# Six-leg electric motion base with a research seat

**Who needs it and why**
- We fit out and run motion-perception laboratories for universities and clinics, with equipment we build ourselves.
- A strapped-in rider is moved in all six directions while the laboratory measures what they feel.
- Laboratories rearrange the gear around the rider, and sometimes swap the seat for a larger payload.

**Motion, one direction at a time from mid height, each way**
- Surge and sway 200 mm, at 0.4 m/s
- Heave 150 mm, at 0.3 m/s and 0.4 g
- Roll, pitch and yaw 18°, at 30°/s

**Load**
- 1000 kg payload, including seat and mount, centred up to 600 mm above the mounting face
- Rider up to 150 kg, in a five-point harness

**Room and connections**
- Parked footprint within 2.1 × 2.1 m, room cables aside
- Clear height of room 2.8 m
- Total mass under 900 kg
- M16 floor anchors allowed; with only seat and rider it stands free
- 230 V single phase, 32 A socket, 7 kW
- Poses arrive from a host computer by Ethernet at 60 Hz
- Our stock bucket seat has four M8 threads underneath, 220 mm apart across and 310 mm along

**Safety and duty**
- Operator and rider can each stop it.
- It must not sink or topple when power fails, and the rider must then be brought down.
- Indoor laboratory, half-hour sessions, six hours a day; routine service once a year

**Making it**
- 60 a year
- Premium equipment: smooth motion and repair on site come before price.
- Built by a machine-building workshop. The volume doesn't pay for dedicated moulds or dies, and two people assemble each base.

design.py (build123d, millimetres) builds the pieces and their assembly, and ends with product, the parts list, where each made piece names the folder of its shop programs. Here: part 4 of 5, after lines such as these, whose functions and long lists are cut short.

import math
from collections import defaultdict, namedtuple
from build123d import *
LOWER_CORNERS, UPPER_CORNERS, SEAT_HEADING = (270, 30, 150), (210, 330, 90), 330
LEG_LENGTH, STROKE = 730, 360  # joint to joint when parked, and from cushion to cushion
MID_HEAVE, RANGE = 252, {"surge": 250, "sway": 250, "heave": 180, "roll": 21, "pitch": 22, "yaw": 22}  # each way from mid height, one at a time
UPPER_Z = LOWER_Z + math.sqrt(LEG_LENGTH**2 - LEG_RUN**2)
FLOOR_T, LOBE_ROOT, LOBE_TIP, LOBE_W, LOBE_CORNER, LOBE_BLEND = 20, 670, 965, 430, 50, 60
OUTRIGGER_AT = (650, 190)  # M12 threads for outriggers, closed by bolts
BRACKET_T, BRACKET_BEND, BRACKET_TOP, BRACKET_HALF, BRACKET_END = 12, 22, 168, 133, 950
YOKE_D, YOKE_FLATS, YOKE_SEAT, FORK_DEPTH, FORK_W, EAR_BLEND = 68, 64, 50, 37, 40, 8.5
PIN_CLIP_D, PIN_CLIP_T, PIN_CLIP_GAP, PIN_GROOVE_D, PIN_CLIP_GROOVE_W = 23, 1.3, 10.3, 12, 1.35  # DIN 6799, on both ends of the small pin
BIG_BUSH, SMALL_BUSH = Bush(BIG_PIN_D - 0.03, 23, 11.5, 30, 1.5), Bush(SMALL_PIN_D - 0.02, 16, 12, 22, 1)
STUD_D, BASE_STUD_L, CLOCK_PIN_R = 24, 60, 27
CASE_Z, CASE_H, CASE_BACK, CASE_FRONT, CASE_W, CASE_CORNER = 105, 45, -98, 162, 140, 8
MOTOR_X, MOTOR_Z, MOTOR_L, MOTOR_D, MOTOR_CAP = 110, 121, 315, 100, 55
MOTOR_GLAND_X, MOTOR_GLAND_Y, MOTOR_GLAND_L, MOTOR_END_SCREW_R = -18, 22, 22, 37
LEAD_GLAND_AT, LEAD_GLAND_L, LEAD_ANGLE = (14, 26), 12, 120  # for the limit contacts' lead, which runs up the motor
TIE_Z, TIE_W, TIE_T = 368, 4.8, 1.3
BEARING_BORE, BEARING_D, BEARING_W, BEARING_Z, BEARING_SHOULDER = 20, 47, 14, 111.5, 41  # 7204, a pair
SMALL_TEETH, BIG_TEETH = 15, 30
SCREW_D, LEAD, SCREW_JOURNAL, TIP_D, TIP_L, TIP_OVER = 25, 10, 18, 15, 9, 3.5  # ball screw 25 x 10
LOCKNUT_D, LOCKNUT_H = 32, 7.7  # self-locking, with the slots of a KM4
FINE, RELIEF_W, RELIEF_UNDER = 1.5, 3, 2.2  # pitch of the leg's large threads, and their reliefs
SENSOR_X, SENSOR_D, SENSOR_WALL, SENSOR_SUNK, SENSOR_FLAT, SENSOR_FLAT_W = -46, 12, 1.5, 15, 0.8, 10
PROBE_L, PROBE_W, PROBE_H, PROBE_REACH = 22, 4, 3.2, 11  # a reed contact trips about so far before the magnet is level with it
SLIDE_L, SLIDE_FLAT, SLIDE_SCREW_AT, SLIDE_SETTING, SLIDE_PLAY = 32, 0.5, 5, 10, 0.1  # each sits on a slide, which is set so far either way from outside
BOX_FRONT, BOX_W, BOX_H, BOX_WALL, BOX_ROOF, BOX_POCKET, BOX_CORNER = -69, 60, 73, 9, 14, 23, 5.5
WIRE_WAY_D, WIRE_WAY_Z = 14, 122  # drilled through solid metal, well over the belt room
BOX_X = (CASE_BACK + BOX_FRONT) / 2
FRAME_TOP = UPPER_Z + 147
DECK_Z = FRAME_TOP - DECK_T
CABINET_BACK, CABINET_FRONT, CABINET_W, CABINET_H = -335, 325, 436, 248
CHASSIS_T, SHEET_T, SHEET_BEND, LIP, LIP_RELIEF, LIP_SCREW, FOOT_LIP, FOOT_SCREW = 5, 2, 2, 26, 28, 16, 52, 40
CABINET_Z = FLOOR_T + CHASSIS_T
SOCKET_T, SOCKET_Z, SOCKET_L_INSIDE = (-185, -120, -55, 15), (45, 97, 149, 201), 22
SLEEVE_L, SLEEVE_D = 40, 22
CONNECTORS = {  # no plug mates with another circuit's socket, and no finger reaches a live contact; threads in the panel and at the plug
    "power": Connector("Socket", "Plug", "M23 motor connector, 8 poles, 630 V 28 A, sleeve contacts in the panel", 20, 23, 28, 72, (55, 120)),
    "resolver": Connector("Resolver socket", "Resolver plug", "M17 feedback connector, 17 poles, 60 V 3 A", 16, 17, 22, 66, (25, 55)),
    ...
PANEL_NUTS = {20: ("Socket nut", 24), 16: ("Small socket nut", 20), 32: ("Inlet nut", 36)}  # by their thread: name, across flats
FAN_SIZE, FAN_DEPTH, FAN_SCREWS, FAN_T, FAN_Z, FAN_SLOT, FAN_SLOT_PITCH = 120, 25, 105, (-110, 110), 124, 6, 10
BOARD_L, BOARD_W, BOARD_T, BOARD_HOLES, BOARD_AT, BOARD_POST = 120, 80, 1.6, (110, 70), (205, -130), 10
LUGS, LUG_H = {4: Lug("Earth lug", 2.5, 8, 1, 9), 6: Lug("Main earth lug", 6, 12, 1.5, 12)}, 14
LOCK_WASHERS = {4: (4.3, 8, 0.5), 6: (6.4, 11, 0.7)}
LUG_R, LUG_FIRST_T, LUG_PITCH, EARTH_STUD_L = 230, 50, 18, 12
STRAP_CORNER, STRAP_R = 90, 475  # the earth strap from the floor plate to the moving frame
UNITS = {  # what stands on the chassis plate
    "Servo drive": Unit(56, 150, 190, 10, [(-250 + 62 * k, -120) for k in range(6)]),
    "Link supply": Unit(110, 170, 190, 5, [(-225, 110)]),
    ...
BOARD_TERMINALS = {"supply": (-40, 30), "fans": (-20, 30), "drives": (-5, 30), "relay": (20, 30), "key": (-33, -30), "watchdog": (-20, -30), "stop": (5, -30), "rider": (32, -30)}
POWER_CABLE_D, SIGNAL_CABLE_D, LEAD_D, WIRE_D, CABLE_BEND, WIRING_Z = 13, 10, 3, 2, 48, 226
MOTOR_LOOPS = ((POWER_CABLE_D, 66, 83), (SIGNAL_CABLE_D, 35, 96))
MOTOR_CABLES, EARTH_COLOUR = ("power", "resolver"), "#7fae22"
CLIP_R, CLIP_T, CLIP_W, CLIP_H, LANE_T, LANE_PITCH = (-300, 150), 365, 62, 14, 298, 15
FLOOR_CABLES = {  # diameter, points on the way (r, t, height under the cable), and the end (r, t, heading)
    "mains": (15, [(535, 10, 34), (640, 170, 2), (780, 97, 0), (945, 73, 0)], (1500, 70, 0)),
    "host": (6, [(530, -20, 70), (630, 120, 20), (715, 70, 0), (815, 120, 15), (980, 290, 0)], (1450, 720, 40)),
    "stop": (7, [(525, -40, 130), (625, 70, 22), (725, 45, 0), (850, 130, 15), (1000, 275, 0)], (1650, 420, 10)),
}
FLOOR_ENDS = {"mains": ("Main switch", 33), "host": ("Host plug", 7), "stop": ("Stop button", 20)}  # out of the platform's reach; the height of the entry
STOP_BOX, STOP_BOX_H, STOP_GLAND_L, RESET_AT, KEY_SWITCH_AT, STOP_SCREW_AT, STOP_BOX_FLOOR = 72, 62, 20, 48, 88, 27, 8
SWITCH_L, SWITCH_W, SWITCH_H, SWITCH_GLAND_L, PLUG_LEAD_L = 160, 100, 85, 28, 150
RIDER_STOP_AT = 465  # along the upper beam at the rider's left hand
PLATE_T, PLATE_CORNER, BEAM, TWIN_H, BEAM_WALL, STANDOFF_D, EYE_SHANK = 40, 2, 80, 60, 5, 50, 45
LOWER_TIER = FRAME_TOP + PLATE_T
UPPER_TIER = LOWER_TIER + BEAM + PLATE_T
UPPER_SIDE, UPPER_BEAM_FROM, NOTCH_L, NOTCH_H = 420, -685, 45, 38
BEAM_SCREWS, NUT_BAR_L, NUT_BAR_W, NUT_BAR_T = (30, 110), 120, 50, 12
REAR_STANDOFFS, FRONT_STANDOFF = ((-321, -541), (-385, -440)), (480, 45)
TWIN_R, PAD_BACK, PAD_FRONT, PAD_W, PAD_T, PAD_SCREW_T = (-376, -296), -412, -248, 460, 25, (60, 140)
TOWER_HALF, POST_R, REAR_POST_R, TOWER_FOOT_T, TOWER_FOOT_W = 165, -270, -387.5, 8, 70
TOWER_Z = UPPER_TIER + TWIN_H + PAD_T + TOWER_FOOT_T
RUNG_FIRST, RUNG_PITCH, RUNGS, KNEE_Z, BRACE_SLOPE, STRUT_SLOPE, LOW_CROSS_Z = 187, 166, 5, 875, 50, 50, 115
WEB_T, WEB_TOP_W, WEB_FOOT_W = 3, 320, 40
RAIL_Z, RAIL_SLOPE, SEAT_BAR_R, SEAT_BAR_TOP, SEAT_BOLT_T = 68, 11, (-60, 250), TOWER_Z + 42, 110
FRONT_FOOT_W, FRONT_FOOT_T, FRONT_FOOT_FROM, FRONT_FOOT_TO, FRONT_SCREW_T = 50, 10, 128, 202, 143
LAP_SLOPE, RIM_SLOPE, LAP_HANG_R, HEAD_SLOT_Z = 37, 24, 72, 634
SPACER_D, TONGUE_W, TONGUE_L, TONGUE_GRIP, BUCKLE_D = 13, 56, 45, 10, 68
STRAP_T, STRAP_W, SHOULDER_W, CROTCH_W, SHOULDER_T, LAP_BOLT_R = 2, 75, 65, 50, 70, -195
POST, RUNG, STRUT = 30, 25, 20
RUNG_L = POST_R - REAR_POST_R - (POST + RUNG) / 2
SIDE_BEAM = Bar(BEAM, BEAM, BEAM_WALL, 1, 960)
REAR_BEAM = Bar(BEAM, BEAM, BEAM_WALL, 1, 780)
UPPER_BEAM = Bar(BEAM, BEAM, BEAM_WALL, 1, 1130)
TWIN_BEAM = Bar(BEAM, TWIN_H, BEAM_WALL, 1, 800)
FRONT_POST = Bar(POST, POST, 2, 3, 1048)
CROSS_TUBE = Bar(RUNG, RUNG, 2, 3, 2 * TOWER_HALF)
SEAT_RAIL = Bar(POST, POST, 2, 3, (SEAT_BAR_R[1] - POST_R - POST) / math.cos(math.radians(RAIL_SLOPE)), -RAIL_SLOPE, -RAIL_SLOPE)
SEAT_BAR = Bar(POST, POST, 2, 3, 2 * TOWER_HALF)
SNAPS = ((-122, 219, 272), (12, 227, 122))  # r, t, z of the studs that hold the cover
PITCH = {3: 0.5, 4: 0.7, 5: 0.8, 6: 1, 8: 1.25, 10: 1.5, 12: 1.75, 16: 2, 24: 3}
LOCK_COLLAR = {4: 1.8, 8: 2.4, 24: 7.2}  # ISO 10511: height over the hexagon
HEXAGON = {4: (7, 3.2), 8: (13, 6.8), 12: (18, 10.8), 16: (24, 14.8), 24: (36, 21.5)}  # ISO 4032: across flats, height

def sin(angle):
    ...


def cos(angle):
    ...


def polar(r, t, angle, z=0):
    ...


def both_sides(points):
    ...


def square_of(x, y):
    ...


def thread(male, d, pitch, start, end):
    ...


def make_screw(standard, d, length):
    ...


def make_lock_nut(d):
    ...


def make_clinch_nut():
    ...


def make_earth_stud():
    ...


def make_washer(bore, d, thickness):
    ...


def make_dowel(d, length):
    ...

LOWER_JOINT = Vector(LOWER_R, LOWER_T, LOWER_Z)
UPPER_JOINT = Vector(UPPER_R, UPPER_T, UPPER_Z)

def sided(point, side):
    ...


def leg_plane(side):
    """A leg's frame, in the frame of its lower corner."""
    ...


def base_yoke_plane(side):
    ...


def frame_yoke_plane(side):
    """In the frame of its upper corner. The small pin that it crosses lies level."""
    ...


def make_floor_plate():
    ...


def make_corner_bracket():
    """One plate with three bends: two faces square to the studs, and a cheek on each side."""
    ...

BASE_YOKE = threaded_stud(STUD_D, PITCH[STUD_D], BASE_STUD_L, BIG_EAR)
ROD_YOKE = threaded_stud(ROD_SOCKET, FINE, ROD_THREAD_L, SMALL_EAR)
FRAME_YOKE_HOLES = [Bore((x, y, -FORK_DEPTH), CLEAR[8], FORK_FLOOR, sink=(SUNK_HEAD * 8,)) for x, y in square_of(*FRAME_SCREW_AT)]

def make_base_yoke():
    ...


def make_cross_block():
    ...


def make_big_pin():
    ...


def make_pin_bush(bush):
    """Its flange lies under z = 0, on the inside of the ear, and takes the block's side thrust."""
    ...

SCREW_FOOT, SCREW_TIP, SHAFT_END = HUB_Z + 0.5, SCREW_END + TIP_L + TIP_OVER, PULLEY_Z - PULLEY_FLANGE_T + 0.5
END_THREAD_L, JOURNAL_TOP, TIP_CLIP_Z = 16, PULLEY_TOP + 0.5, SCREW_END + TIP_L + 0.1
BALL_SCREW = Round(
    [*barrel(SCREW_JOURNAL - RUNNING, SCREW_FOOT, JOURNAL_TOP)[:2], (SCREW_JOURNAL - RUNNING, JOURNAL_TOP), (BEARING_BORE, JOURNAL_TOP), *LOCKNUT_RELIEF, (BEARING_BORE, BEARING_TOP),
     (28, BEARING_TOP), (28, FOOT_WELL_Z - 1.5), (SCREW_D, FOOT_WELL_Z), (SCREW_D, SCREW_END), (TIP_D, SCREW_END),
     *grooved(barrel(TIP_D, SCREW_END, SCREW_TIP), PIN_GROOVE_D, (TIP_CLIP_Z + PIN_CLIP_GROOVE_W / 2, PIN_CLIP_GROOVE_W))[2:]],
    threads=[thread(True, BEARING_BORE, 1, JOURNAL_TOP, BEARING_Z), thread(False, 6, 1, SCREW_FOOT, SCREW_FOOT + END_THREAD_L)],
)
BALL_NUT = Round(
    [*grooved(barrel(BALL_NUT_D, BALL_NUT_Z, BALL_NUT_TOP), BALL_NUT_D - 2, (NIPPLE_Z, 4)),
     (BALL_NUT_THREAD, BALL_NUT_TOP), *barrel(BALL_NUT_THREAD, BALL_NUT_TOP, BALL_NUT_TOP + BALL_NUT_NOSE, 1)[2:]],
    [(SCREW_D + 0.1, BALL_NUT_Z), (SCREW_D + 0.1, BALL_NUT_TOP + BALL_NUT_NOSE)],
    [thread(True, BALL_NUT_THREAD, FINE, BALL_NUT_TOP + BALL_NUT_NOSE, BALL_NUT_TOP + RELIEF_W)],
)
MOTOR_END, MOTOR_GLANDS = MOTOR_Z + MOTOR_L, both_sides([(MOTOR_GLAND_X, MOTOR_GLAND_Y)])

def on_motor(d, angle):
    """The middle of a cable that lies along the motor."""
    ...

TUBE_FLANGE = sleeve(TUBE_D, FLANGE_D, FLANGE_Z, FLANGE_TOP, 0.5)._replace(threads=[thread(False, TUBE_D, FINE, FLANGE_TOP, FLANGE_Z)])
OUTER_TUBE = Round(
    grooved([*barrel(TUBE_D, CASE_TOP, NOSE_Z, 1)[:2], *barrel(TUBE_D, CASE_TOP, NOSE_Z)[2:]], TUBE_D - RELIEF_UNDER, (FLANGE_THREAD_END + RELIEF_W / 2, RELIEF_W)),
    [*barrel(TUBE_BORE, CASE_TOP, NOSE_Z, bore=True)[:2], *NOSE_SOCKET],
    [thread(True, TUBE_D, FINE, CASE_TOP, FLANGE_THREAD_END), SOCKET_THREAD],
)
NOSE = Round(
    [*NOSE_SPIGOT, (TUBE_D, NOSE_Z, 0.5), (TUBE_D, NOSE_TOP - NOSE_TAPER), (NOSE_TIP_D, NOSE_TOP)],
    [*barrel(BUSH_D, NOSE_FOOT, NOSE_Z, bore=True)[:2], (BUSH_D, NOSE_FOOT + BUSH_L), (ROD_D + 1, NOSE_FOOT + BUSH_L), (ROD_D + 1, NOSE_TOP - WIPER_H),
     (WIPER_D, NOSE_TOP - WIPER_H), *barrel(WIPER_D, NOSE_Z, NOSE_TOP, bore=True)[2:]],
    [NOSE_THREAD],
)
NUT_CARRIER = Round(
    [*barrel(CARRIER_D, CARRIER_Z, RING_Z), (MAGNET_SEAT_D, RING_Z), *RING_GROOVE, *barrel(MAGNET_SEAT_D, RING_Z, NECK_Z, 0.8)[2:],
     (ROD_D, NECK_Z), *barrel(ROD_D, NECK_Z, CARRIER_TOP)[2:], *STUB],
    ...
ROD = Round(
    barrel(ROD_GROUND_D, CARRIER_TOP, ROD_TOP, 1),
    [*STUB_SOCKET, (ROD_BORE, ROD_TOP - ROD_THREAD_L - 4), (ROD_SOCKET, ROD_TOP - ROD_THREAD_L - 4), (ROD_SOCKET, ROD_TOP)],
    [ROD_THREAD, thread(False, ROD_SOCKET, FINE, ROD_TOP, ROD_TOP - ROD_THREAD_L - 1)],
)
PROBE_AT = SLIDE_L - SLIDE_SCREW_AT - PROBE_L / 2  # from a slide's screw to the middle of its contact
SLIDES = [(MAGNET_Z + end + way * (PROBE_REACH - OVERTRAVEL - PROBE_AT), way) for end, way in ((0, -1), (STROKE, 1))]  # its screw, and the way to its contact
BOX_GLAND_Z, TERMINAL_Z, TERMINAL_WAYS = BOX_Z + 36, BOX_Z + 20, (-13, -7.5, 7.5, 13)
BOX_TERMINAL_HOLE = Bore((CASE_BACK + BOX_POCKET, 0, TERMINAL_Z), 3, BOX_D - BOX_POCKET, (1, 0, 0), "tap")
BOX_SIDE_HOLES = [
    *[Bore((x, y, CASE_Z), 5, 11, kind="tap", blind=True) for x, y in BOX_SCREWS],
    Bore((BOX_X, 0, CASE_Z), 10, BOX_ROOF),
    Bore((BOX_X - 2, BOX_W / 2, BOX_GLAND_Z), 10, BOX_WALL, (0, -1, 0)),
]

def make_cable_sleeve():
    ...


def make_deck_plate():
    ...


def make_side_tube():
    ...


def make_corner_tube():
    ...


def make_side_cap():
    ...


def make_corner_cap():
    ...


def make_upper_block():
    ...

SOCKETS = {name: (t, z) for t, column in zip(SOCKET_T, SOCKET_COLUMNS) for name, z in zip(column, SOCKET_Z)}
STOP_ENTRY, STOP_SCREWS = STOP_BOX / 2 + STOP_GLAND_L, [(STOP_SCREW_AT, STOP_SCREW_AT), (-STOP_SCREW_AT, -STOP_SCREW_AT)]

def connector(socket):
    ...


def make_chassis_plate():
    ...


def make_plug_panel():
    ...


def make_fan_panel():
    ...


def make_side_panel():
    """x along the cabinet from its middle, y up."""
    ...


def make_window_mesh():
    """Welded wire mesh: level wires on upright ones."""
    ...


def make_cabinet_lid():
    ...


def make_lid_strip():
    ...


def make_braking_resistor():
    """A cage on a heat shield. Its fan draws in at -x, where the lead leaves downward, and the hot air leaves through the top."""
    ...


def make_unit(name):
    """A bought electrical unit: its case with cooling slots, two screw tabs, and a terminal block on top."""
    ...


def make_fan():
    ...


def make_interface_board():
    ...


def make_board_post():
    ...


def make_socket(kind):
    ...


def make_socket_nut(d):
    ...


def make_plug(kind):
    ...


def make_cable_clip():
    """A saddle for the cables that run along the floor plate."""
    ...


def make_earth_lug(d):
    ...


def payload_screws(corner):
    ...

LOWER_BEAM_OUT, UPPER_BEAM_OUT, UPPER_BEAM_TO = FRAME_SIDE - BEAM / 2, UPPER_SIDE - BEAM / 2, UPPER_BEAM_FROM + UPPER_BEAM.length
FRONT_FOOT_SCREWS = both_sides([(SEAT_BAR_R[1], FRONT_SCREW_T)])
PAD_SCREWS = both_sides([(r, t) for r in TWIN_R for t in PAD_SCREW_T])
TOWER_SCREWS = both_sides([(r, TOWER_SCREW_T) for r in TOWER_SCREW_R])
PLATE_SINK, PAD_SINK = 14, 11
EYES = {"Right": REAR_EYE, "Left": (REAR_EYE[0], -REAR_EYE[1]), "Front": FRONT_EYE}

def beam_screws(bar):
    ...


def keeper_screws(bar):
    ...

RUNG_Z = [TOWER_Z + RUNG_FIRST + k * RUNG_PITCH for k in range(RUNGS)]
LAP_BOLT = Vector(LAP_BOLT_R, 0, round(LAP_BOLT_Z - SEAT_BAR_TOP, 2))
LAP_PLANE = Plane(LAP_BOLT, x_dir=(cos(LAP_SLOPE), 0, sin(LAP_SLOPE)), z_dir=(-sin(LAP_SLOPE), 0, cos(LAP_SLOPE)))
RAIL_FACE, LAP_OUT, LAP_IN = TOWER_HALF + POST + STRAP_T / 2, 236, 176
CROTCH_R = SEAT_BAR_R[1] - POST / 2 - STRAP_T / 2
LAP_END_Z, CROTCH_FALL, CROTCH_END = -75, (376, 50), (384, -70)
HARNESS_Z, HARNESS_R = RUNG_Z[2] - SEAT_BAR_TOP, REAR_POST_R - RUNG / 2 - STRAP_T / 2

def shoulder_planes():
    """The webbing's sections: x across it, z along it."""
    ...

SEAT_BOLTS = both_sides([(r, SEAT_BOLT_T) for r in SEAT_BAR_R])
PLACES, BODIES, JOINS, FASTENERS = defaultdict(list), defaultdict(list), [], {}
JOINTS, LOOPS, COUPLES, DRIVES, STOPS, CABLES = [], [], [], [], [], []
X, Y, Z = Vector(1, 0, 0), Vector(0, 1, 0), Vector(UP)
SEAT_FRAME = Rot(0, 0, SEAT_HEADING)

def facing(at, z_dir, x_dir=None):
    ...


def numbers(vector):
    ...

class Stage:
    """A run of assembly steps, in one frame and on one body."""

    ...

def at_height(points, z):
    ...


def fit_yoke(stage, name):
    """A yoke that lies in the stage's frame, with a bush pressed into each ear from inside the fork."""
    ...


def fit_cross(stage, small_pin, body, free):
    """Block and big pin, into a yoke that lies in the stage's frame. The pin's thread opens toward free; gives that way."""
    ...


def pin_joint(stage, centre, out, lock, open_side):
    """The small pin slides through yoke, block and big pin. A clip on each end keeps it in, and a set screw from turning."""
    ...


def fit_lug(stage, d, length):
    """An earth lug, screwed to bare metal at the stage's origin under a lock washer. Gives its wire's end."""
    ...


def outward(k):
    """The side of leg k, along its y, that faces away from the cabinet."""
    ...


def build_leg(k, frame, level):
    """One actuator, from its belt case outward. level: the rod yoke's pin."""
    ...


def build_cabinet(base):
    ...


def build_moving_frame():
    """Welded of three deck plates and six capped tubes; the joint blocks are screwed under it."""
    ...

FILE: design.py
def lay_beam(stage, name, bar, place, length, sunk=0):
    """A beam on two plates, screwed from below into a nut bar in each end, which a small screw keeps in place."""
    beam, floor = stage.aside(place), bar.wall - bar.h / 2 + NUT_BAR_T / 2
    beam_copy = beam.put(name)
    for (x, _, _), way in zip(keeper_screws(bar), (-X, X)):
        beam.put("Nut bar", Pos(x - NUT_BAR_L / 2, 0, floor), way, 140)
    beam.screws("ISO10642", 5, 16, keeper_screws(bar), -Z)
    stage.take(f"{beam_copy.lower()} with nut bars", beam, Z, 100)
    stage.within(place).screws("ISO4762", 10, length, [Vector(at) - Z * (PLATE_T - sunk) for at in beam_screws(bar)], -Z)


def along_side(angle, start, out, z):
    """Lays a beam along the side that faces this angle."""
    return Rot(0, 0, angle - 270) * Pos(start, -out, z)


def in_side_plane(r, t, z, slope):
    """Lays a sawn tube in a side frame of the tower; it rises toward the front at this slope."""
    return Plane((r, t, z), x_dir=(cos(slope), 0, sin(slope)), z_dir=-Y).location


def across(r, z):
    return Plane((r, -TOWER_HALF, z), x_dir=Y, z_dir=Z).location

def build_tower():
    """Two ladder frames with the seat rails, tied by cross tubes: all welded."""
    tower, sides = Stage(SEAT_FRAME, "platform"), []
    gap, seat_post_r = REAR_POST_R + RUNG / 2, SEAT_BAR_R[1]
    rise = RUNG_L * math.tan(math.radians(STRUT_SLOPE))
    for side in (-1, 1):
        ladder, out, weld = tower.aside(), Y * side, dict(join="weld")
        t, post_t = side * (TOWER_HALF + RUNG / 2), side * (TOWER_HALF + POST / 2)
        foot = ladder.put("Tower foot", facing((0, 0, TOWER_Z - TOWER_FOOT_T * (side > 0)), Z * side, X))
        front = ladder.put("Front post", in_side_plane(POST_R, post_t, TOWER_Z, 90), Z, 20, to=foot, **weld)
        rear = ladder.put("Rear post", in_side_plane(REAR_POST_R, t, TOWER_Z, 90), Z, 20, to=foot, **weld)
        ladder.put("Strut", in_side_plane(gap, t, RUNG_Z[0] - 42 - rise, STRUT_SLOPE), out, 40, to=(front, rear), **weld)
        ladder.put("Strut", in_side_plane(gap, t, (RUNG_Z[0] + RUNG_Z[1] + rise) / 2, -STRUT_SLOPE) * Rot(180, 0, 0), out, 40, to=(front, rear), **weld)
        rungs = [ladder.put("Rung", in_side_plane(gap, t, z, 0), out, 40, to=(front, rear), **weld) for z in RUNG_Z]
        ladder.put("Top brace", in_side_plane(REAR_POST_R, t, TOWER_Z + KNEE_Z, BRACE_SLOPE), out, 40, to=(front, rear), **weld)
        rail = ladder.put("Seat rail", in_side_plane(POST_R + POST / 2, post_t, TOWER_Z + RAIL_Z, -RAIL_SLOPE), out, 40, to=front, **weld)
        post = ladder.put("Seat post", in_side_plane(seat_post_r, post_t, UPPER_TIER + FRONT_FOOT_T, 90), X, 20, to=rail, **weld)
        ladder.put("Front foot", Pos(seat_post_r, 0, UPPER_TIER) * Rot(0, 0, 90 - 90 * side), -Z, 20, to=post, **weld)
        tower.take(f"ladder {side + 1}", ladder, out, 50)
        sides.append(dict(front=front, rear=rear, low=rungs[0], middle=rungs[2], rail=rail, post=post))

    def tie(name, r, z, to, way):
        return tower.put(name, across(r, z) * (Rot(90, 0, 0) if name == "Harness bar" else Pos()), way, 150, join="weld", to=[parts[to] for parts in sides])

    web_r = gap + RUNG_L / 2
    low, middle = tie("Cross tube", web_r, RUNG_Z[0], "low", X), tie("Cross tube", web_r, RUNG_Z[2], "middle", X)
    tower.put("Tower web", facing((web_r - WEB_T / 2, 0, RUNG_Z[0] + RUNG / 2), X, Y), X, 120, join="weld", to=(low, middle))
    tie("Cross tube", REAR_POST_R, RUNG_Z[4], "rear", -X)
    tie("Harness bar", REAR_POST_R, RUNG_Z[2], "rear", -X)
    tie("Cross tube", POST_R, TOWER_Z + LOW_CROSS_Z, "front", Z)
    for r, to in zip(SEAT_BAR_R, ("rail", "post")):
        tie("Seat bar", r, SEAT_BAR_TOP - POST / 2, to, Z)
    for side, parts in zip((-1, 1), sides):
        for to, r, z in (("front", POST_R, TOWER_Z + FRONT_POST.length), ("post", seat_post_r, SEAT_BAR_TOP)):
            tower.put("Tube plug", Pos(r, side * (TOWER_HALF + POST / 2), z), Z, 20, join="press", to=parts[to])

    seat = tower.within(Pos(0, 0, SEAT_BAR_TOP))
    bucket = seat.put("Bucket seat", way=Z, travel=1100)

    def spacer(centre, entry, bar):
        seat.put("Long spacer" if bar.h == POST else "Short spacer", facing(centre - entry * (bar.h / 2 - bar.wall), entry), entry, bar.h)

    for r, t in SEAT_BOLTS:
        spacer(Vector(r, t, -POST / 2), -Z, SEAT_BAR)
    for side in (-1, 1):
        spacer(LAP_BOLT + Y * (side * (TOWER_HALF + POST / 2)), Y, SEAT_RAIL)
        spacer(Vector(REAR_POST_R, side * SHOULDER_T, HARNESS_Z), X, CROSS_TUBE)
    spacer(Vector(SEAT_BAR_R[1], 0, -POST / 2), X, SEAT_BAR)
    seat.screws("ISO4762", 8, 45, at_height(SEAT_BOLTS, -POST), -Z)

    def anchor(at, out, grip):
        seat.put("Washer M8", facing(at, out), out, 10)
        seat.screws("ISO4017", 8, grip + 15, [at + out * 1.6], out)
        seat.put("Lock nut M8", facing(at - out * (grip + STRAP_T), -out), -out, 20)

    def harness(name, end, onward, normal, fitting="Tongue", slide=None, places=()):
        webbing = seat.put(name, in_place="threaded")
        for place in places:
            seat.put(slide, place, along=webbing)
        seat.put(fitting, facing(end, normal, onward), onward, TONGUE_GRIP + 1)

    high, low, *_, last = shoulder_planes()[8:]
    for side, hand in ((-1, "Right"), (1, "Left")):
        for r, t, z in SNAPS:
            seat.put("Cover snap", facing((r, side * t, z), Y * side), Y * side, 15, join="press", to=bucket)
        slanted = LAP_BOLT + LAP_PLANE.x_dir * 160 + Y * (side * LAP_OUT)
        harness(f"{hand} lap belt", Vector(LAP_HANG_R, side * LAP_OUT, LAP_END_Z), Vector(-sin(RIM_SLOPE), 0, -cos(RIM_SLOPE)), Y * side, "Buckle" if side > 0 else "Tongue",
                "Lap adjuster", [facing(slanted, Y, LAP_PLANE.x_dir), facing((LAP_HANG_R, side * LAP_OUT, 0), Y, Z)])
        anchor(LAP_BOLT + Y * (side * (RAIL_FACE + STRAP_T / 2)), Y * side, POST)
        chest, across_chest = sided(low.origin - high.origin, side), sided(low.x_dir + high.x_dir, side)
        harness(f"{hand} shoulder strap", sided(last.origin, side), sided(last.z_dir, side), sided(last.y_dir, side), "Tongue",
                "Shoulder adjuster", [facing(sided(high.origin, side) + chest / 2, chest.cross(across_chest), chest)])
        anchor(Vector(HARNESS_R - STRAP_T / 2, side * SHOULDER_T, HARNESS_Z), -X, RUNG)
    fall, end = (Vector(r, 0, z) for r, z in (CROTCH_FALL, CROTCH_END))
    harness("Crotch strap", end, (end - fall).normalized(), Y.cross(end - fall))
    anchor(Vector(CROTCH_R - STRAP_T / 2, 0, -POST / 2), -X, POST)
    return tower


def build_seat_frame(site):
    """Two tiers of plates and box beams, with the tower on the upper one."""
    near, far, rear = SEAT_HEADING - 60, SEAT_HEADING + 60, SEAT_HEADING + 180
    seat = site.within(SEAT_FRAME)
    lower = site.aside()
    lower.step([lower.copy(f"{which} corner plate", SEAT_FRAME * Pos(0, 0, FRAME_TOP)) for which in ("Right", "Left", "Front")])
    for name, bar, angle in (("Side beam", SIDE_BEAM, near), ("Side beam", SIDE_BEAM, far), ("Rear beam", REAR_BEAM, rear)):
        lay_beam(lower, name, bar, along_side(angle, -bar.length / 2, LOWER_BEAM_OUT, LOWER_TIER + BEAM / 2), 45, PLATE_SINK)
    site.take("lower tier", lower, Z, 50)
    seat.screws("ISO4762", 12, 40, at_height([p for corner in UPPER_CORNERS for p in payload_screws(corner)], LOWER_TIER - PLATE_SINK), Z)
    for n, (r, t) in enumerate(EYES.values()):
        eye = seat.aside(Pos(r, t, LOWER_TIER) * Rot(0, 0, 90 * (t == 0)))
        eye.put("Eye bolt", Pos(0, 0, HEXAGON[16][1]))
        eye.put("Nut M16", way=-Z, travel=40)
        seat.take(f"eye bolt {n + 1}", eye, Z, 40)
    standoffs = both_sides([*REAR_STANDOFFS, FRONT_STANDOFF])
    seat.put_all("Standoff", [Pos(r, t, LOWER_TIER) for r, t in standoffs], Z, 20)

    upper = site.aside()
    plates = upper.within(SEAT_FRAME)
    flipped = Pos(0, 0, UPPER_TIER) * Rot(180, 0, 0)
    level = Pos(0, 0, UPPER_TIER - PLATE_T)
    plates.step([plates.copy("Upper rear plate", level), plates.copy("Upper rear plate", flipped), plates.copy("Upper front plate", level)])
    z = UPPER_TIER + BEAM / 2
    for r in TWIN_R:
        lay_beam(upper, "Twin beam", TWIN_BEAM, along_side(rear, -TWIN_BEAM.length / 2, -r, UPPER_TIER + TWIN_H / 2), 60)
    lay_beam(upper, "Upper beam", UPPER_BEAM, along_side(near, UPPER_BEAM_FROM, UPPER_BEAM_OUT, z), 60)
    left_beam = along_side(far, -UPPER_BEAM_FROM, UPPER_BEAM_OUT, z) * Rot(0, 0, 180)
    lay_beam(upper, "Upper beam", UPPER_BEAM, left_beam, 60)
    button = upper.within(left_beam * Pos(RIDER_STOP_AT, 0, BEAM / 2) * Rot(0, 0, 90))
    button.put("Rider stop button", way=Z, travel=20)
    button.screws("ISO4762", 4, 16, at_height(STOP_SCREWS, STOP_BOX_FLOOR), Z)
    wire_rider_stop(button, site.within(SEAT_FRAME, "base"))
    plates.put("Tower pad", Pos(0, 0, UPPER_TIER + TWIN_H), Z, 20)
    for r, t in both_sides([(r, sum(PAD_SCREW_T) / 2) for r in TWIN_R]):
        plates.put("Pad bar", facing((r, t - NUT_BAR_L / 2, UPPER_TIER - NUT_BAR_T / 2), Z, Y), -Z, 20)
    plates.screws("ISO4762", 10, 90, at_height(PAD_SCREWS, UPPER_TIER + TWIN_H + PAD_T - PAD_SINK), Z)
    upper.take("tower", build_tower(), Z, 120)
    plates.screws("ISO4762", 8, 25, at_height(TOWER_SCREWS, TOWER_Z), Z)
    plates.screws("ISO4762", 8, 50, at_height(FRONT_FOOT_SCREWS, UPPER_TIER - PLATE_T), -Z)
    site.take("upper tier", upper, Z, 60)
    seat.screws("ISO4762", 12, 140, at_height(standoffs, UPPER_TIER), Z)


def build_machine():
    base = Stage(Pos(), "base")
    floor = base.put("Floor plate")
    for angle in LOWER_CORNERS:
        base.put("Corner bracket", Rot(0, 0, angle), Z, 50, join="weld", to=floor)
    base.screws("ISO4017", 12, 16, [polar(r, t, a, FLOOR_T) for a in LOWER_CORNERS for r, t in both_sides([OUTRIGGER_AT])], Z)
    fit_lug(base.within(Rot(0, 0, STRAP_CORNER) * Pos(STRAP_R, 0, FLOOR_T)), 6, 12)
    build_cabinet(base)
    frame, upper_pins = build_moving_frame(), []

    for k, (angle, side) in enumerate(LEGS, 1):
        corner, leg = Rot(0, 0, angle), leg_plane(side)
        lower = base.within(corner * base_yoke_plane(side).location)
        fork = lower.aside()
        yoke_copy = fit_yoke(fork, "Base yoke")
        fork.put("Dowel 6x16", Pos(CLOCK_PIN_R, 0, -YOKE_SEAT - 8), -Z, 12, join="press", to=yoke_copy)
        lock = fit_cross(fork, base_yoke_plane(side).to_local_coords(leg.origin + leg.y_dir), f"lower cross {k}", Z)
        lower.take(f"base yoke {k}", fork, Z, 70)
        lower.put("Washer M24", facing(Z * -(YOKE_SEAT + BRACKET_T), -Z), -Z, 55)
        lower.put("Lock nut M24", facing(Z * -(YOKE_SEAT + BRACKET_T + 4), -Z), -Z, 50)

        level = leg.to_local_coords(leg.origin + leg.z_dir.cross(Z).normalized())
        on_leg = base.within(corner * leg.location, f"lower cross {k}")
        actuator = build_leg(k, on_leg.frame, level)
        on_leg.take(f"leg {k}", actuator, Z, 60)
        wire_leg(k, actuator, base.within(SEAT_FRAME))
        pin_joint(base.within(body=on_leg.body), on_leg.frame.position, on_leg.way(Y * side), lock, on_leg.way(-X))

        top, small_pin = on_leg.point(Z * LEG_LENGTH), on_leg.way(level)
        upper = Plane(Rot(0, 0, angle + 60 * side) * frame_yoke_plane(-side).location)
        fork, on_frame = frame.aside(upper.location), frame.within(upper.location)
        fit_yoke(fork, "Frame yoke")
        on_frame.take(f"frame yoke {k}", fork, Z, 20)
        on_frame.screws("ISO10642", 8, 25, [hole.at for hole in FRAME_YOKE_HOLES], Z)
        lock = fit_cross(on_frame, upper.to_local_coords(top + small_pin), f"upper cross {k}", -Z)
        upper_pins.append((k, top, small_pin * side, lock, on_leg.way(-Z)))

        foot = numbers(on_leg.point((0, 0, 0)))
        JOINTS.extend([  # none of these turns all round: the closed legs set them, to 38 degrees below and 57 above at most
            {"name": f"lower swing {k}", "type": "hinge", "on": "base", "moves": f"lower cross {k}", "at": foot, "axis": numbers(lower.way(X))},
            {"name": f"lower pin {k}", "type": "hinge", "on": f"lower cross {k}", "moves": f"leg {k}", "at": foot, "axis": numbers(on_leg.way(Y))},
            {"name": f"upper pin {k}", "type": "hinge", "on": f"rod {k}", "moves": f"upper cross {k}", "at": numbers(top), "axis": numbers(small_pin)},
        ])
        if k == 1:
            JOINTS.append({"name": "upper swing 1", "type": "hinge", "on": "upper cross 1", "moves": "platform", "at": numbers(top), "axis": numbers(upper.x_dir)})
        else:  # the big pin closes the loop in its two bushes
            bearings = [top + upper.x_dir * (way * (FORK_W + BIG_BUSH.length) / 2) for way in (-1, 1)]
            LOOPS.extend({"between": [f"upper cross {k}", "platform"], "at": numbers(at), "axis": numbers(upper.x_dir)} for at in bearings)

    base.take("moving frame", frame, Z, 160)
    for k, *pin in upper_pins:
        pin_joint(base.within(body=f"upper cross {k}"), *pin)
    wire_frames(base.within(Rot(0, 0, STRAP_CORNER)))
    build_seat_frame(base.within(body="platform"))
    wire_room(base.within(SEAT_FRAME))
    return base.steps


LEGS = [(angle, side) for angle in LOWER_CORNERS for side in (-1, 1)]
MOTOR_RATED, MOTOR_PEAK, MOTOR_RPM, EFFICIENCY = 6, 12, 4500, 0.9  # N m
TRAVEL_PER_TURN = LEAD * SMALL_TEETH / BIG_TEETH
THRUST_PER_NM = 2000 * math.pi * EFFICIENCY / TRAVEL_PER_TURN


# ================================================================ Cables


def cable(d, finish, points, first, last):
    """points: (stage, place), or with a way as well. Where none is given, the cable heads from the point before to the one after."""
    places = [stage.point(at) for stage, at, *_ in points]
    ways = [((b - a).normalized() + (c - b).normalized()).normalized() for a, b, c in zip(places, places[1:], places[2:])]
    ways = [points[0][0].way(first), *ways, points[-1][0].way(last)]
    through = [[stage.body, numbers(place), numbers(stage.way(own[0]) if own else way)] for (stage, _, *own), place, way in zip(points, places, ways)]
    CABLES.append({"d": d, "finish": finish, "through": through})


def socket_place(name, r):
    t, z = SOCKETS[name]
    return Vector(r, t, CABINET_Z + z)


def plug_end(name):
    return socket_place(name, CABINET_FRONT + connector(name).length)


def floor_run(k, n, d):
    """From the tie on motor k to its plug: a slack loop, and the way along the floor plate. n: 0 for power, 1 for the resolver."""
    side, low, plug = -1 if k in (6, 1, 2) else 1, FLOOR_T + d / 2, plug_end(f"{MOTOR_CABLES[n]} {k}") + X * SLEEVE_L
    bend = plug.X + CABLE_BEND
    lane = LANE_T + LANE_PITCH * (n + 2 * (k in (1, 4)))
    home = [((CLIP_R[1], lane, low), X), ((290, lane, low), X), ((plug.X + 10 * n, lane - 10 * n, (low + plug.Z) / 2),)]
    if k in (5, 6):
        run = [((-620 - 10 * n, 300 + 10 * n, 170),), ((-625 + 5 * n, 255 + 15 * n, 90),), ((-505, 230 + LANE_PITCH * n, low), X), ((CLIP_R[0] - 40, lane, low), X), *home]
    elif (k, n) == (1, 0):
        run = [((0, 675, 125),), ((-70, 740, 70),), ((-175, 625, 50),), ((-180, 450, low + 12),), ((-30, lane, low), X), *home]
    elif k in (1, 4):
        run = [((10 + 15 * n, 605, 130),), ((-55 + 15 * n, 520, 55),), ((-85 + 15 * n, 395, low + 5),), ((20, lane, low), X), *home]
    else:
        sag = max(plug.Z - 25, 60)
        loop = ((340, 160), (285, 85), (190, sag)) if k == 2 else ((355, 135), (280, 55), (40, sag))
        run = [((545 + 15 * n, t, z),) for t, z in loop]
    turn = [] if k == 2 else [((bend, plug.Y + side * CABLE_BEND, plug.Z), Y * -side)]
    return [(sided(Vector(at), side), *way) for at, *way in run] + turn + [(plug,)]


def wire_leg(k, leg, seat):
    x, gland, side, axis = MOTOR_X + MOTOR_GLAND_X, MOTOR_END + MOTOR_GLAND_L, outward(k), X * MOTOR_X
    for n, (d, loop, angle) in enumerate(MOTOR_LOOPS):
        y, out, tied = MOTOR_GLAND_Y * (2 * n - 1), gland + SLEEVE_L, axis + on_motor(d, angle) + Z * TIE_Z
        looped = [((x, y, gland), Z), ((x, y, out), Z), ((x, y + loop, out + loop), Y * side), ((x, y + 2 * loop, out), -Z), (tied + Z * TIE_W, -Z), (tied - Z * TIE_W, -Z)]
        run = floor_run(k, n, d)
        into_plug = [(Vector(run[-1][0]) - X * SLEEVE_L,)]
        cable(d, "black rubber", [(leg, sided(Vector(at), side), way) for at, way in looped] + [(seat, *p) for p in run[:-1] + [(run[-1][0], -X)] + into_plug], Z, -X)
    terminal_x, probe_x, bend = BOX_TERMINAL_HOLE.at[0] - 6, SENSOR_X + SLIDE_FLAT + WIRE_D / 2, 4 * WIRE_D
    for colour, (z, way), y, terminal_y in zip(("black", "white"), SLIDES, (0, -(PROBE_W + WIRE_D) / 2), TERMINAL_WAYS[2::-2]):  # the upper contact's lead passes beside the lower contact
        start = z + way * PROBE_AT - PROBE_L / 2
        probe = [((probe_x, 0, start),), ((probe_x, y, start - PROBE_L), -Z), ((probe_x, y, WIRE_WAY_Z + bend), -Z), ((probe_x - bend, y, WIRE_WAY_Z), -X), ((BOX_X + bend, y, WIRE_WAY_Z), -X),
                 ((BOX_X, y, WIRE_WAY_Z - bend), -Z), ((BOX_X, y, CASE_Z - BOX_ROOF), -Z), ((terminal_x, terminal_y, TERMINAL_Z + 7),)]
        cable(WIRE_D, f"{colour} plastic", [(leg, *p) for p in probe], -Z, -Z)
    grommet, along, end = Vector(BOX_SIDE_HOLES[-1].at), axis + on_motor(LEAD_D, LEAD_ANGLE), axis + Vector(*LEAD_GLAND_AT, MOTOR_END + LEAD_GLAND_L)
    beside_end = along + Z * end.Z
    lead = [((terminal_x, TERMINAL_WAYS[-1], TERMINAL_Z + 7),), (grommet - Y * BOX_WALL, Y), (grommet + Y * 12, Y), ((-70, 78, 105),), ((-20, 72, 175),), ((55, 46, 215),),
            (along + Z * (TIE_Z - 60), Z), (beside_end, Z), ((beside_end + end) / 2 + Z * 22, (end - beside_end).normalized()), (end,)]
    cable(LEAD_D, "red plastic", [(leg, *p) for p in lead], Z, -Z)


def wire_cabinet(seat, main_lugs, resistor):
    taken = defaultdict(int)

    def terminal(name, n=0):
        """The next free terminal on top of a unit."""
        unit, (r, t) = UNITS[name], UNITS[name].places[n]
        taken[name, n] += 1
        return Vector(r, t + (taken[name, n] - (unit.terminals + 1) / 2) * (unit.depth - 20) / unit.terminals, CABINET_Z + unit.height), Z

    def on_board(name):
        x, y = BOARD_TERMINALS[name]
        return Vector(BOARD_AT[0] + x, BOARD_AT[1] + y, CABINET_Z + BOARD_POST + BOARD_T + 10), Z

    def socket(name):
        return socket_place(name, CABINET_FRONT - SOCKET_L_INSIDE), -X

    def link(d, colour, start, end):
        """Out of each terminal, and over the tops of the units."""
        (a, a_out), (b, b_out), top = start, end, CABINET_Z + WIRING_Z
        level = Vector(b.X - a.X, b.Y - a.Y).normalized()
        reach = min(30, (b - a).dot(level) / 2)

        def rise(at, out, way):
            foot = at + (out + Z) * reach if out != Z else at
            upright = [(Vector(foot.X, foot.Y, top - reach), Z)] if top - reach > foot.Z + 1 else []
            return [(foot, Z)] * (out != Z and foot.Z < top - reach) + upright + [(Vector(foot.X, foot.Y, top) + way * reach, way)]

        near, far = rise(a, a_out, level), [(at, -way) for at, way in rise(b, b_out, -level)][::-1]
        middle = near + far[(near[-1][0] - far[0][0]).length < 1:]
        cable(d, f"{colour} plastic", [(seat, a), *[(seat, *p) for p in middle], (seat, b)], a_out, -b_out)

    for n in range(6):
        link(8, "black", socket(f"power {n + 1}"), terminal("Servo drive", n))
        link(5, "grey", socket(f"resolver {n + 1}"), terminal("Servo drive", n))
    for d, colour, source in ((8, "red", "Link supply"), (4, "grey", "Motion computer"), (5, "yellow", "Safety relay"), (4, "blue", None)):
        link(d, colour, terminal(source) if source else on_board("drives"), terminal("Servo drive"))
        for n in range(5):
            link(d, colour, terminal("Servo drive", n), terminal("Servo drive", n + 1))
    link(10, "black", socket("mains"), terminal("Mains filter"))
    for unit in ("Battery pack", "Battery guard"):  # out to the main switch, and back
        link(6, "red", socket("mains"), terminal(unit))
    link(6, "black", terminal("Battery pack"), terminal("Battery guard"))
    link(5, "grey", socket("host"), terminal("Motion computer"))
    link(4, "blue", socket("stop"), terminal("Safety relay"))  # the reset button
    link(4, "blue", socket("stop"), terminal("Battery guard"))  # the lowering key wakes it
    link(4, "blue", socket("stop"), on_board("key"))  # its second contact holds the watchdog relay and raises the homing inputs
    for name in ("stop", "rider"):
        link(4, "yellow", socket(name), on_board(name))
    for n, (colour, source) in enumerate((("black", "Mains filter"), ("red", "Battery guard"))):
        link(10, colour, terminal(source), terminal("Contactor", n))
        link(10, colour, terminal("Contactor", n), terminal("Link supply"))
        link(4, "yellow", terminal("Safety relay"), terminal("Contactor", n))  # coil and mirror contact
    for d, colour, a, b in ((6, "black", "Mains filter", "Logic supply"), (4, "grey", "Logic supply", "Battery guard"), (4, "red", "Logic supply", "Motion computer"),
                            (4, "red", "Battery guard", "Logic supply"), (4, "red", "Logic supply", "Safety relay"), (4, "grey", "Safety relay", "Motion computer")):
        link(d, colour, terminal(a), terminal(b))
    for name, unit in (("supply", "Logic supply"), ("relay", "Safety relay"), ("watchdog", "Motion computer")):
        link(4, "red", on_board(name), terminal(unit))
    for t in FAN_T:
        fan = Vector(CABINET_BACK + SHEET_T + FAN_DEPTH / 2, t, CABINET_Z + FAN_Z + FAN_SIZE / 2)
        for colour, pole in (("red", X * LEAD_D), ("black", X * -LEAD_D)):
            link(LEAD_D, colour, (on_board("fans")[0] + pole, Z), (fan + pole, Z))
    for lug, source in zip(main_lugs, (socket("mains"), terminal("Link supply"))):
        link(6, EARTH_COLOUR, source, (lug.rotate(Axis.Z, -SEAT_HEADING), Z))
    cable(8, "white rubber", [(seat, terminal("Link supply")[0]), (seat, resistor.rotate(Axis.Z, -SEAT_HEADING))], Z, Z)


def wire_panels(base, lugs, studs):
    """An earth wire of its own from the chassis to each panel and to the lid."""
    high = CABINET_Z + WIRING_Z - 16
    for lug, (stud, inward) in zip(lugs, studs):
        level = Vector(stud.X - lug.X, stud.Y - lug.Y).normalized()
        rise = Vector(lug.X, lug.Y, high - 25)
        before = stud + inward * 25
        cable(4, f"{EARTH_COLOUR} plastic", [(base, lug), (base, rise, Z), (base, rise + (Z + level) * 20, level), (base, before), (base, stud)], Z, -inward)


def wire_frames(base):
    """The earth strap to the moving frame; its loop on the floor is the slack for the platform's whole travel."""
    deck, r = base.within(body="platform"), STRAP_R + LUGS[6].reach
    loop = [(r, 0, FLOOR_T + LUG_H), (r, 45, 90), (r, 150, 90), (r + 55, 220, 45), (r + 135, 180, 6), (r + 130, 70, 20), (r + 75, 0, 170), (r + 10, 0, 420)]
    cable(6, "black plastic", [*[(base, at) for at in loop], (deck, (r, 0, DECK_Z - LUG_H))], Z, Z)


def wire_rider_stop(button, seat):
    """Down through the open middle of the moving frame; its loop on the floor is the slack for the platform's whole travel."""
    entry, plug, d = Vector(-STOP_ENTRY, 0, FLOOR_ENDS["stop"][1]), plug_end("rider"), FLOOR_CABLES["stop"][0]
    loop = [(490, -5, 190), (515, 150, 95), (440, 330, 45), (250, 420, 25), (40, 470, 25), (-90, 545, 28), (-230, 510, 28), (-240, 400, 60), (-150, 330, 200), (-110, 325, 450)]
    rise = [(button, entry - X * 40 - Z * 280, Z), (button, entry - X * 40 - Z * 40, Z), (button, entry)]
    cable(d, "black rubber", [(seat, plug), (seat, plug + X * 20, X), *[(seat, at) for at in loop], *rise], X, X)


def wire_room(seat):
    """Main switch, host computer and the operator's stop button: off the floor plate and along the floor. The mains plug comes ahead of the switch."""
    for name, (d, run, (r, t, heading)) in FLOOR_CABLES.items():
        plug = plug_end(name)
        points = [(seat, plug), (seat, plug + X * 20, X), *[(seat, (x, y, z + d / 2)) for x, y, z in run], (seat, (r, t, FLOOR_ENDS[name][1]))]
        cable(d, "black rubber", points, X, polar(1, 0, heading))
        seat.put(FLOOR_ENDS[name][0], Pos(r, t, 0) * Rot(0, 0, heading) * Pos(STOP_ENTRY * (name == "stop"), 0, 0), Z, 50)
    d, _, (r, t, heading) = FLOOR_CABLES["mains"]
    lead, entry = seat.within(Pos(r, t, 0) * Rot(0, 0, heading) * Pos(SWITCH_L + 2 * SWITCH_GLAND_L, 0, 0)), Z * FLOOR_ENDS["mains"][1]
    cable(d, "black rubber", [(lead, entry), (lead, entry + X * PLUG_LEAD_L)], X, X)
    lead.put("Mains plug", Pos(PLUG_LEAD_L, 0, 0), Z, 50)


def strokes(surge=0, sway=0, heave=0, roll=0, pitch=0, yaw=0):
    """The six strokes that give the platform this pose, counted from mid height."""
    pose = Pos(0, 0, UPPER_Z + MID_HEAVE) * SEAT_FRAME * Pos(surge, sway, heave) * Rot(roll, pitch, yaw) * SEAT_FRAME.inverse() * Pos(0, 0, -UPPER_Z)
    move = {}
    for k, (angle, side) in enumerate(LEGS, 1):
        top = (pose * Pos(sided(UPPER_JOINT, -side).rotate(Axis.Z, angle + 60 * side))).position
        move[f"stroke {k}.slide"] = round((top - sided(LOWER_JOINT, side).rotate(Axis.Z, angle)).length - LEG_LENGTH, 1) + 0.0
    return move


# The computer keeps the platform within RANGE, inside the limit contacts. With any legs right in and the others right out, legs and cable loops still clear frame, cabinet and floor.
POSES = [{}, *[{axis: RANGE[axis]} for axis in ("surge", "sway", "yaw", "roll", "pitch", "heave")], {"heave": -MID_HEAVE}]
SHOW = [{"move": strokes(**pose), "seconds": 0.9} for pose in POSES]


# ================================================================ Pieces

BLACK, BARE, SATIN = "black paint", "aluminium", "#161616 paint"
ALUMINIUM, STEEL, ALLOY_STEEL = "aluminium 6061-T6", "mild steel S235", "alloy steel 42CrMo4"
HARNESS = "five-point harness, polyester webbing with anchor plates, adjusters, tongues and rotary buckle"
STRAPS = ("Right lap belt", "Left lap belt", "Right shoulder strap", "Left shoulder strap", "Crotch strap")
BRIGHT_SCREWS = ("Button screw M3x5", "Button screw M4x6", "Button screw M4x8", "Cap screw M6x12", "Cap screw M6x20", "Cap screw M8x25")


def made(material, finish, shape=None):
    return {"material": material, "finish": finish, **({"threads": list(shape.threads)} if shape else {})}


def bought(what, material, finish, grams=None, threads=None, **more):
    return {"bought": what, "material": material, "finish": finish, **({"grams": grams} if grams else {}), **({"threads": list(threads)} if threads else {}), **more}


def connector_pieces():
    pieces = {name: bought(f"lock nut M{d} x 1.5", "brass", "nickel", d // 3, [thread(False, d, FINE, 0, d / 4)]) for d, (name, _) in PANEL_NUTS.items()}
    for socket, plug, what, panel, coupling, _, _, grams in CONNECTORS.values():
        pieces[socket] = bought(f"{what}: keyed panel socket", "brass", "nickel", grams[0], [thread(True, panel, FINE, -12, 0), thread(True, coupling, 1, 18, 4)])
        pieces[plug] = bought(f"{what}: keyed cable plug with cable clamp", "brass", "nickel", grams[1], [thread(False, coupling, 1, 6, 19)])
    return pieces

def piece_list():
    motor = f"brushless servo motor with resolver and spring-applied 24 V 12 N m brake, 325 V, {MOTOR_RATED} N m rated, {MOTOR_PEAK} N m peak, {MOTOR_RPM} rpm, 17 A peak, long 19 mm shaft"
    ball_screw, thrust = "ground ball screw 25 x 10 with collar, machined ends and greasable cylindrical nut", "angular contact ball bearing 7204, 20 x 47 x 14"
    pieces = {
        "Floor plate": made(STEEL, BLACK),
        "Corner bracket": made(STEEL, BLACK),
        "Base yoke": made(ALLOY_STEEL, "blackened steel", BASE_YOKE),
        "Frame yoke": made(ALLOY_STEEL, "blackened steel"),
        "Foot yoke": made(ALLOY_STEEL, "blackened steel"),
        "Rod yoke": made(ALLOY_STEEL, "blackened steel", ROD_YOKE),
        "Cross block": made("phosphor bronze", "bronze"),
        "Big pin": made("bearing steel 100Cr6", "steel"),
        "Small pin": made("case-hardening steel 16MnCr5", "steel"),
        "Pin clip": {"bought": f"DIN6799 {PIN_GROOVE_D}"},
        "Big pin bush": bought("PTFE-lined flanged plain bush ISO 3547, 20 x 23 x 11.5, maintenance-free", "steel", "tin", 11),
        "Small pin bush": bought("PTFE-lined flanged plain bush ISO 3547, 14 x 16 x 12, maintenance-free", "steel", "tin", 5),
        "Belt case": made(ALUMINIUM, SATIN),
        "Belt cover": made(ALUMINIUM, SATIN),
        "Thrust bearing outer ring": bought(thrust, "steel", "steel", 75),
        "Thrust bearing inner ring": bought(thrust, "steel", "steel", 35),
        "Bearing shim": bought("shim ring DIN 988 37 x 47 x 0.5", "steel", "steel", 3),
        "Locknut": bought("self-locking bearing nut M20 x 1", "steel", "steel", 23, [thread(False, BEARING_BORE, 1, 0, LOCKNUT_H)]),
        "Ball screw": bought(ball_screw, "steel", "steel", 1950, BALL_SCREW.threads),
        "Ball nut": bought(ball_screw, "steel", "steel", 480, BALL_NUT.threads),
        "Key": bought("parallel key DIN 6885 A 6 x 6 x 22", "steel", "steel", 6),
        "Screw pulley": bought("timing pulley AT10, 30 teeth, for a 32 belt, recessed and bored 18 H7 with P9 keyway", "aluminium", "aluminium", 560),
        "Pulley spacer": bought("hardened support washer DIN 988 S 20 x 28 x 2", "steel", "steel", 5),
        "Motor pulley": bought("timing pulley AT10, 15 teeth, for a 32 belt, bored 19 H7 with P9 keyway", "steel", "blackened steel", 310),
        "Pulley flange": made("steel DC01", "zinc steel"),
        "End washer": made(STEEL, "zinc steel"),
        "Toothed belt": bought("toothed belt AT10, high-power polyurethane with steel cords, 450 long, 32 wide", "rubber", "black rubber", 95),
        "Motor stator": bought(motor, "aluminium", BLACK, 7400),
        "Motor rotor": bought(motor, "steel", "steel", 2600, [thread(False, 6, 1, SHAFT_END, SHAFT_END + END_THREAD_L)]),
        "Tube foot": made("steel C45", "blackened steel"),
        "Tube flange": made("steel C45", "blackened steel", TUBE_FLANGE),
        "Foot cushion": bought("polyurethane buffer ring 46 x 55.5 x 36, 60 Shore D", "rubber", "#8a3b1e rubber", 32),
        "Rod cushion": bought("polyurethane buffer ring 44 x 54 x 36, 60 Shore D", "rubber", "#8a3b1e rubber", 33),
        "Nut carrier": made("aluminium 7075-T6", BARE, NUT_CARRIER),
        "Magnet ring": bought("neodymium piston magnet ring 56 x 62 x 5", "neodymium", "nickel", 20),
        "Guide ring": made("acetal (POM)", "white plastic"),
        "Tip bush": made("acetal (POM)", "white plastic"),
        "Rod": made("steel C45", "chrome", ROD),
        "Outer tube": made(ALUMINIUM, SATIN, OUTER_TUBE),
        "Nose": made(ALUMINIUM, SATIN, NOSE),
        "Rod bush": made("phosphor bronze", "bronze"),
        "Rod wiper": bought("metal-cased rod wiper 45 x 55 x 7", "rubber NBR", "black rubber", 14),
        "Grease nipple": bought("grease nipple DIN 71412 A M6", "steel", "zinc steel", 3, [thread(True, 6, 1, -5, 0)]),
        "Breather": bought("sintered breather M6", "brass", "brass", 3, [thread(True, 6, 1, -5, 0)]),
        "Sensor tube": made("stainless steel 304", "stainless steel"),
        "Probe slide": made(ALUMINIUM, BARE),
        "Limit probe": bought("potted reed switch, break contact, 24 V 0.25 A, with a two-core lead", "PVC", "black plastic"),
        "Blanking plug": bought("ribbed blanking plug for a 14 mm hole", "LDPE", "black plastic", 1),
        "Sensor clamp": made(ALUMINIUM, SATIN),
        "Switch box": made(ALUMINIUM, SATIN),
        "Box lid": made("aluminium 5052-H32", "#8c2338 paint"),
        "Terminal strip": bought("terminal strip, 4 ways, 24 V 6 A", "PA6", "white plastic", 8),
        "Grommet": bought("cable grommet for a 10 mm hole", "rubber", "black rubber", 2),
        "Cable sleeve": bought("adhesive-lined bend relief sleeve for 10 to 13 mm cable", "rubber", "#f0c419 rubber", 10),
        "Cable tie": bought("cable tie 4.8 x 370", "PA6", "white plastic", 2),
        "Deck plate": made(STEEL, BLACK),
        "Side tube": made(STEEL, BLACK),
        "Corner tube": made(STEEL, BLACK),
        "Side cap": made(STEEL, BLACK),
        "Corner cap": made(STEEL, BLACK),
        "Upper block": made("structural steel S355", BLACK),
        "Chassis plate": made("aluminium 5052-H32", BARE),
        "Plug panel": made("steel DC01", BLACK),
        "Fan panel": made("steel DC01", BLACK),
        "Side panel": made("steel DC01", BLACK),
        "Cabinet lid": made("steel DC01", BLACK),
        "Lid strip": made("steel DC01", BLACK),
        "Window mesh": bought("welded wire mesh, 12 mm pitch, 2 mm wire", "mild steel S235", BLACK, 520),
        "Servo drive": bought("servo drive, 325 V DC link, 9 A rated, 18 A peak, resolver, limit and homing inputs, safety module with safely limited position and speed, two-channel safe torque off and safe 24 V brake output", "aluminium", "#aab0aa paint", 2100),
        "Link supply": bought("DC link supply 230 V AC to 325 V DC, 7 kW, 14 kW for 1 s, with 100 A brake chopper, battery input and charger", "aluminium", "#aab0aa paint", 7000),
        "Battery pack": bought("sealed lead parking battery pack 48 V 5 Ah with 25 A fuse", "ABS", "dark grey plastic", 8000),
        "Battery guard": bought("battery cut-off relay 48 V 40 A with off-delay, deep-discharge trip and wake-up input", "PA6", "grey plastic", 300),
        "Motion computer": bought("embedded motion computer 24 V 30 W with Ethernet and watchdog contact", "aluminium", "#aab0aa paint", 2200),
        "Logic supply": bought("power supply 230 V AC to 24 V DC, 10 A, with 48 V battery input", "aluminium", "aluminium", 950),
        "Contactor": bought("safety contactor with mirror contact, 40 A at 230 V AC or 48 V DC, coil 24 V 0.2 A", "PA6", "grey plastic", 500),
        "Mains filter": bought("mains filter with 32 A circuit breaker, 230 V", "steel", "zinc steel", 1100),
        "Braking resistor": bought("caged braking resistor 3.9 ohm 1500 W, 39 kW for 0.1 s, with its own fan, heat shield and thermal cut-out", "steel", "zinc steel", 3200),
        "Safety relay": bought("safety relay 24 V 3 W, two channels with cross-fault detection, monitored reset, feedback loop, force-guided 8 A contacts, instant and delayed", "PA6", "#f0c419 plastic", 380),
        "Fan": bought("fan 120 x 25 with M4 inserts, 24 V 3 W", "PBT-GF30", "black plastic", 160, [thread(False, 4, PITCH[4], (x, y, 0), (x, y, FAN_DEPTH)) for x, y in square_of(FAN_SCREWS / 2, FAN_SCREWS / 2)]),
        "Interface board": made("FR4", "green"),
        "Board post": bought("hexagon spacer M3 x 10, male and female", "brass", "brass", 2, [thread(True, 3, PITCH[3], -4, 0), thread(False, 3, PITCH[3], BOARD_POST, BOARD_POST - 7)]),
        **connector_pieces(),
        **{f"{which} corner plate": {**made(ALUMINIUM, BARE), "threads": [thread(False, 16, PITCH[16], (r, t, PLATE_T), (r, t, 0))]} for which, (r, t) in EYES.items()},
        **{name: made(ALUMINIUM, BARE) for name in ("Upper rear plate", "Upper front plate", "Tower pad", "Standoff")},
        **{name: made("aluminium 6063-T6", BARE) for name in ("Side beam", "Rear beam", "Upper beam", "Twin beam")},
        "Nut bar": made(STEEL, "zinc steel"),
        "Pad bar": made(STEEL, "zinc steel"),
        "Eye bolt": bought("eye bolt M16 x 45", "steel", "zinc steel", 300, [thread(True, 16, PITCH[16], -EYE_SHANK, 0)]),
        **{name: made(STEEL, BLACK) for name in ("Tower foot", "Front post", "Rear post", "Strut", "Rung", "Top brace", "Seat rail", "Seat post", "Front foot", "Cross tube", "Harness bar", "Seat bar", "Tower web")},
        "Tube plug": bought("ribbed plug for square tube 30 x 30 x 2", "LDPE", "black plastic", 4),
        "Bucket seat": bought("racing bucket seat with padded vinyl cover", "HDPE", "#111111 plastic", 8500, [thread(False, 8, PITCH[8], (r, t, 0), (r, t, 20)) for r, t in SEAT_BOLTS]),
        **{name: bought(HARNESS, "fabric", "#d8141e fabric", 160) for name in STRAPS},
        "Lap adjuster": bought(HARNESS, "steel", "blackened steel", 55),
        "Shoulder adjuster": bought(HARNESS, "steel", "zinc steel", 50),
        "Tongue": bought(HARNESS, "steel", "zinc steel", 45),
        "Buckle": bought(HARNESS, "aluminium", BLACK, 280),
        "Long spacer": bought("steel spacer 8.4 x 13 x 28", "steel", "zinc steel", 17),
        "Short spacer": bought("steel spacer 8.4 x 13 x 23", "steel", "zinc steel", 14),
        "Cover snap": bought("barbed snap stud 13 mm", "brass", "nickel", 2),
        "Cable clip": bought("cable saddle clip, 62 wide", "steel", "zinc steel", 25),
        **{lug.name: bought(f"tinned ring terminal M{d} for {lug.section} mm2", "copper", "tin", d - 2) for d, lug in LUGS.items()},
        **{f"Lock washer M{d}": bought(f"serrated lock washer DIN 6798 A M{d}", "spring steel", "zinc steel") for d in LOCK_WASHERS},
        "Main switch": bought("enclosed main switch, lockable, four poles, 40 A at 230 V AC or 48 V DC, with earth terminal and glands", "PC", "#f0c419 plastic", 650),
        "Mains plug": bought("mains plug IEC 60309, 230 V 32 A", "PA6", "#1f4fa8 plastic", 220),
        "Host plug": bought("RJ45 plug", "PC", "grey plastic", 4),
        "Stop button": bought("latching emergency stop button, reset button and spring-return key switch in a box with gland, two break contacts, 24 V 3 A", "PC", "#d8141e plastic", 330),
        "Rider stop button": bought("latching emergency stop button in a box with gland, two break contacts, 24 V 3 A", "PC", "#d8141e plastic", 220),
        "Dowel 6x16": {"bought": "ISO2338 6x16"},
        "Clinch nut": {"bought": "CLINCH M4"},
        "Earth stud": {"bought": f"STUD M4x{EARTH_STUD_L}"},
        "Nut M16": {"bought": "ISO4032 M16"},
        **{f"Lock nut M{d}": {"bought": f"ISO10511 M{d}"} for d in LOCK_COLLAR},
        **{f"Washer M{d}": {"bought": f"ISO7089 M{d}"} for d in (8, 24)},
        **{name: {"bought": f"{standard} M{d}x{length}", **({"finish": "zinc steel"} if name in BRIGHT_SCREWS else {})} for name, (standard, d, length) in FASTENERS.items()},
    }
    return {name: piece if "bought" in piece else {"folder": name.lower().replace(" ", "_"), **piece} for name, piece in pieces.items()}


def copies(name, shape=None):
    shape = shape or (make_unit(name) if name in UNITS else make_screw(*FASTENERS[name]))
    return [place * shape for place in PLACES[name]]


if __name__ == "__main__":
    order = build_machine()
    assembly = Compound(children=[
        *copies("Floor plate", make_floor_plate()),  # Floor plate
        *copies("Corner bracket", make_corner_bracket()),  # Corner bracket
        *copies("Earth lug", make_earth_lug(4)),  # Earth lug
        *copies("Main earth lug", make_earth_lug(6)),  # Main earth lug
        *copies("Lock washer M4", make_washer(*LOCK_WASHERS[4])),  # Lock washer M4
        *copies("Lock washer M6", make_washer(*LOCK_WASHERS[6])),  # Lock washer M6
        *copies("Chassis plate", make_chassis_plate()),  # Chassis plate
        *copies("Servo drive"),  # Servo drive
        *copies("Link supply"),  # Link supply
        *copies("Battery pack"),  # Battery pack
        *copies("Battery guard"),  # Battery guard
        *copies("Motion computer"),  # Motion computer
        *copies("Logic supply"),  # Logic supply
        *copies("Contactor"),  # Contactor
        *copies("Mains filter"),  # Mains filter
        *copies("Braking resistor", make_braking_resistor()),  # Braking resistor
        *copies("Safety relay"),  # Safety relay
        *copies("Board post", make_board_post()),  # Board post
        *copies("Interface board", make_interface_board()),  # Interface board
        *copies("Plug panel", make_plug_panel()),  # Plug panel
        *copies("Clinch nut", make_clinch_nut()),  # Clinch nut
        *copies("Earth stud", make_earth_stud()),  # Earth stud
        *copies("Lock nut M4", make_lock_nut(4)),  # Lock nut M4
        *copies("Socket", make_socket("power")),  # Socket
        *copies("Resolver socket", make_socket("resolver")),  # Resolver socket
        *copies("Mains inlet", make_socket("mains")),  # Mains inlet
        *copies("Host socket", make_socket("host")),  # Host socket
        *copies("Stop socket", make_socket("stop")),  # Stop socket
        *copies("Rider socket", make_socket("rider")),  # Rider socket
        *copies("Socket nut", make_socket_nut(20)),  # Socket nut
        *copies("Small socket nut", make_socket_nut(16)),  # Small socket nut
        *copies("Inlet nut", make_socket_nut(32)),  # Inlet nut
        *copies("Fan panel", make_fan_panel()),  # Fan panel
        *copies("Fan", make_fan()),  # Fan
        *copies("Side panel", make_side_panel()),  # Side panel
        *copies("Window mesh", make_window_mesh()),  # Window mesh
        *copies("Cabinet lid", make_cabinet_lid()),  # Cabinet lid
        *copies("Lid strip", make_lid_strip()),  # Lid strip
        *copies("Plug", make_plug("power")),  # Plug
        *copies("Resolver plug", make_plug("resolver")),  # Resolver plug
        *copies("Mains coupler", make_plug("mains")),  # Mains coupler
        *copies("Host coupler", make_plug("host")),  # Host coupler
        *copies("Stop plug", make_plug("stop")),  # Stop plug
        *copies("Rider plug", make_plug("rider")),  # Rider plug
        *copies("Cable sleeve", make_cable_sleeve()),  # Cable sleeve
        *copies("Cable clip", make_cable_clip()),  # Cable clip
        *copies("Corner tube", make_corner_tube()),  # Corner tube
        *copies("Corner cap", make_corner_cap()),  # Corner cap
        *copies("Deck plate", make_deck_plate()),  # Deck plate
        *copies("Side tube", make_side_tube()),  # Side tube
        *copies("Side cap", make_side_cap()),  # Side cap
        *copies("Upper block", make_upper_block()),  # Upper block
        *copies("Base yoke", make_base_yoke()),  # Base yoke
        *copies("Dowel 6x16", make_dowel(6, 16)),  # Dowel 6x16
        *copies("Big pin bush", make_pin_bush(BIG_BUSH)),  # Big pin bush
        *copies("Cross block", make_cross_block()),  # Cross block
        *copies("Big pin", make_big_pin()),  # Big pin
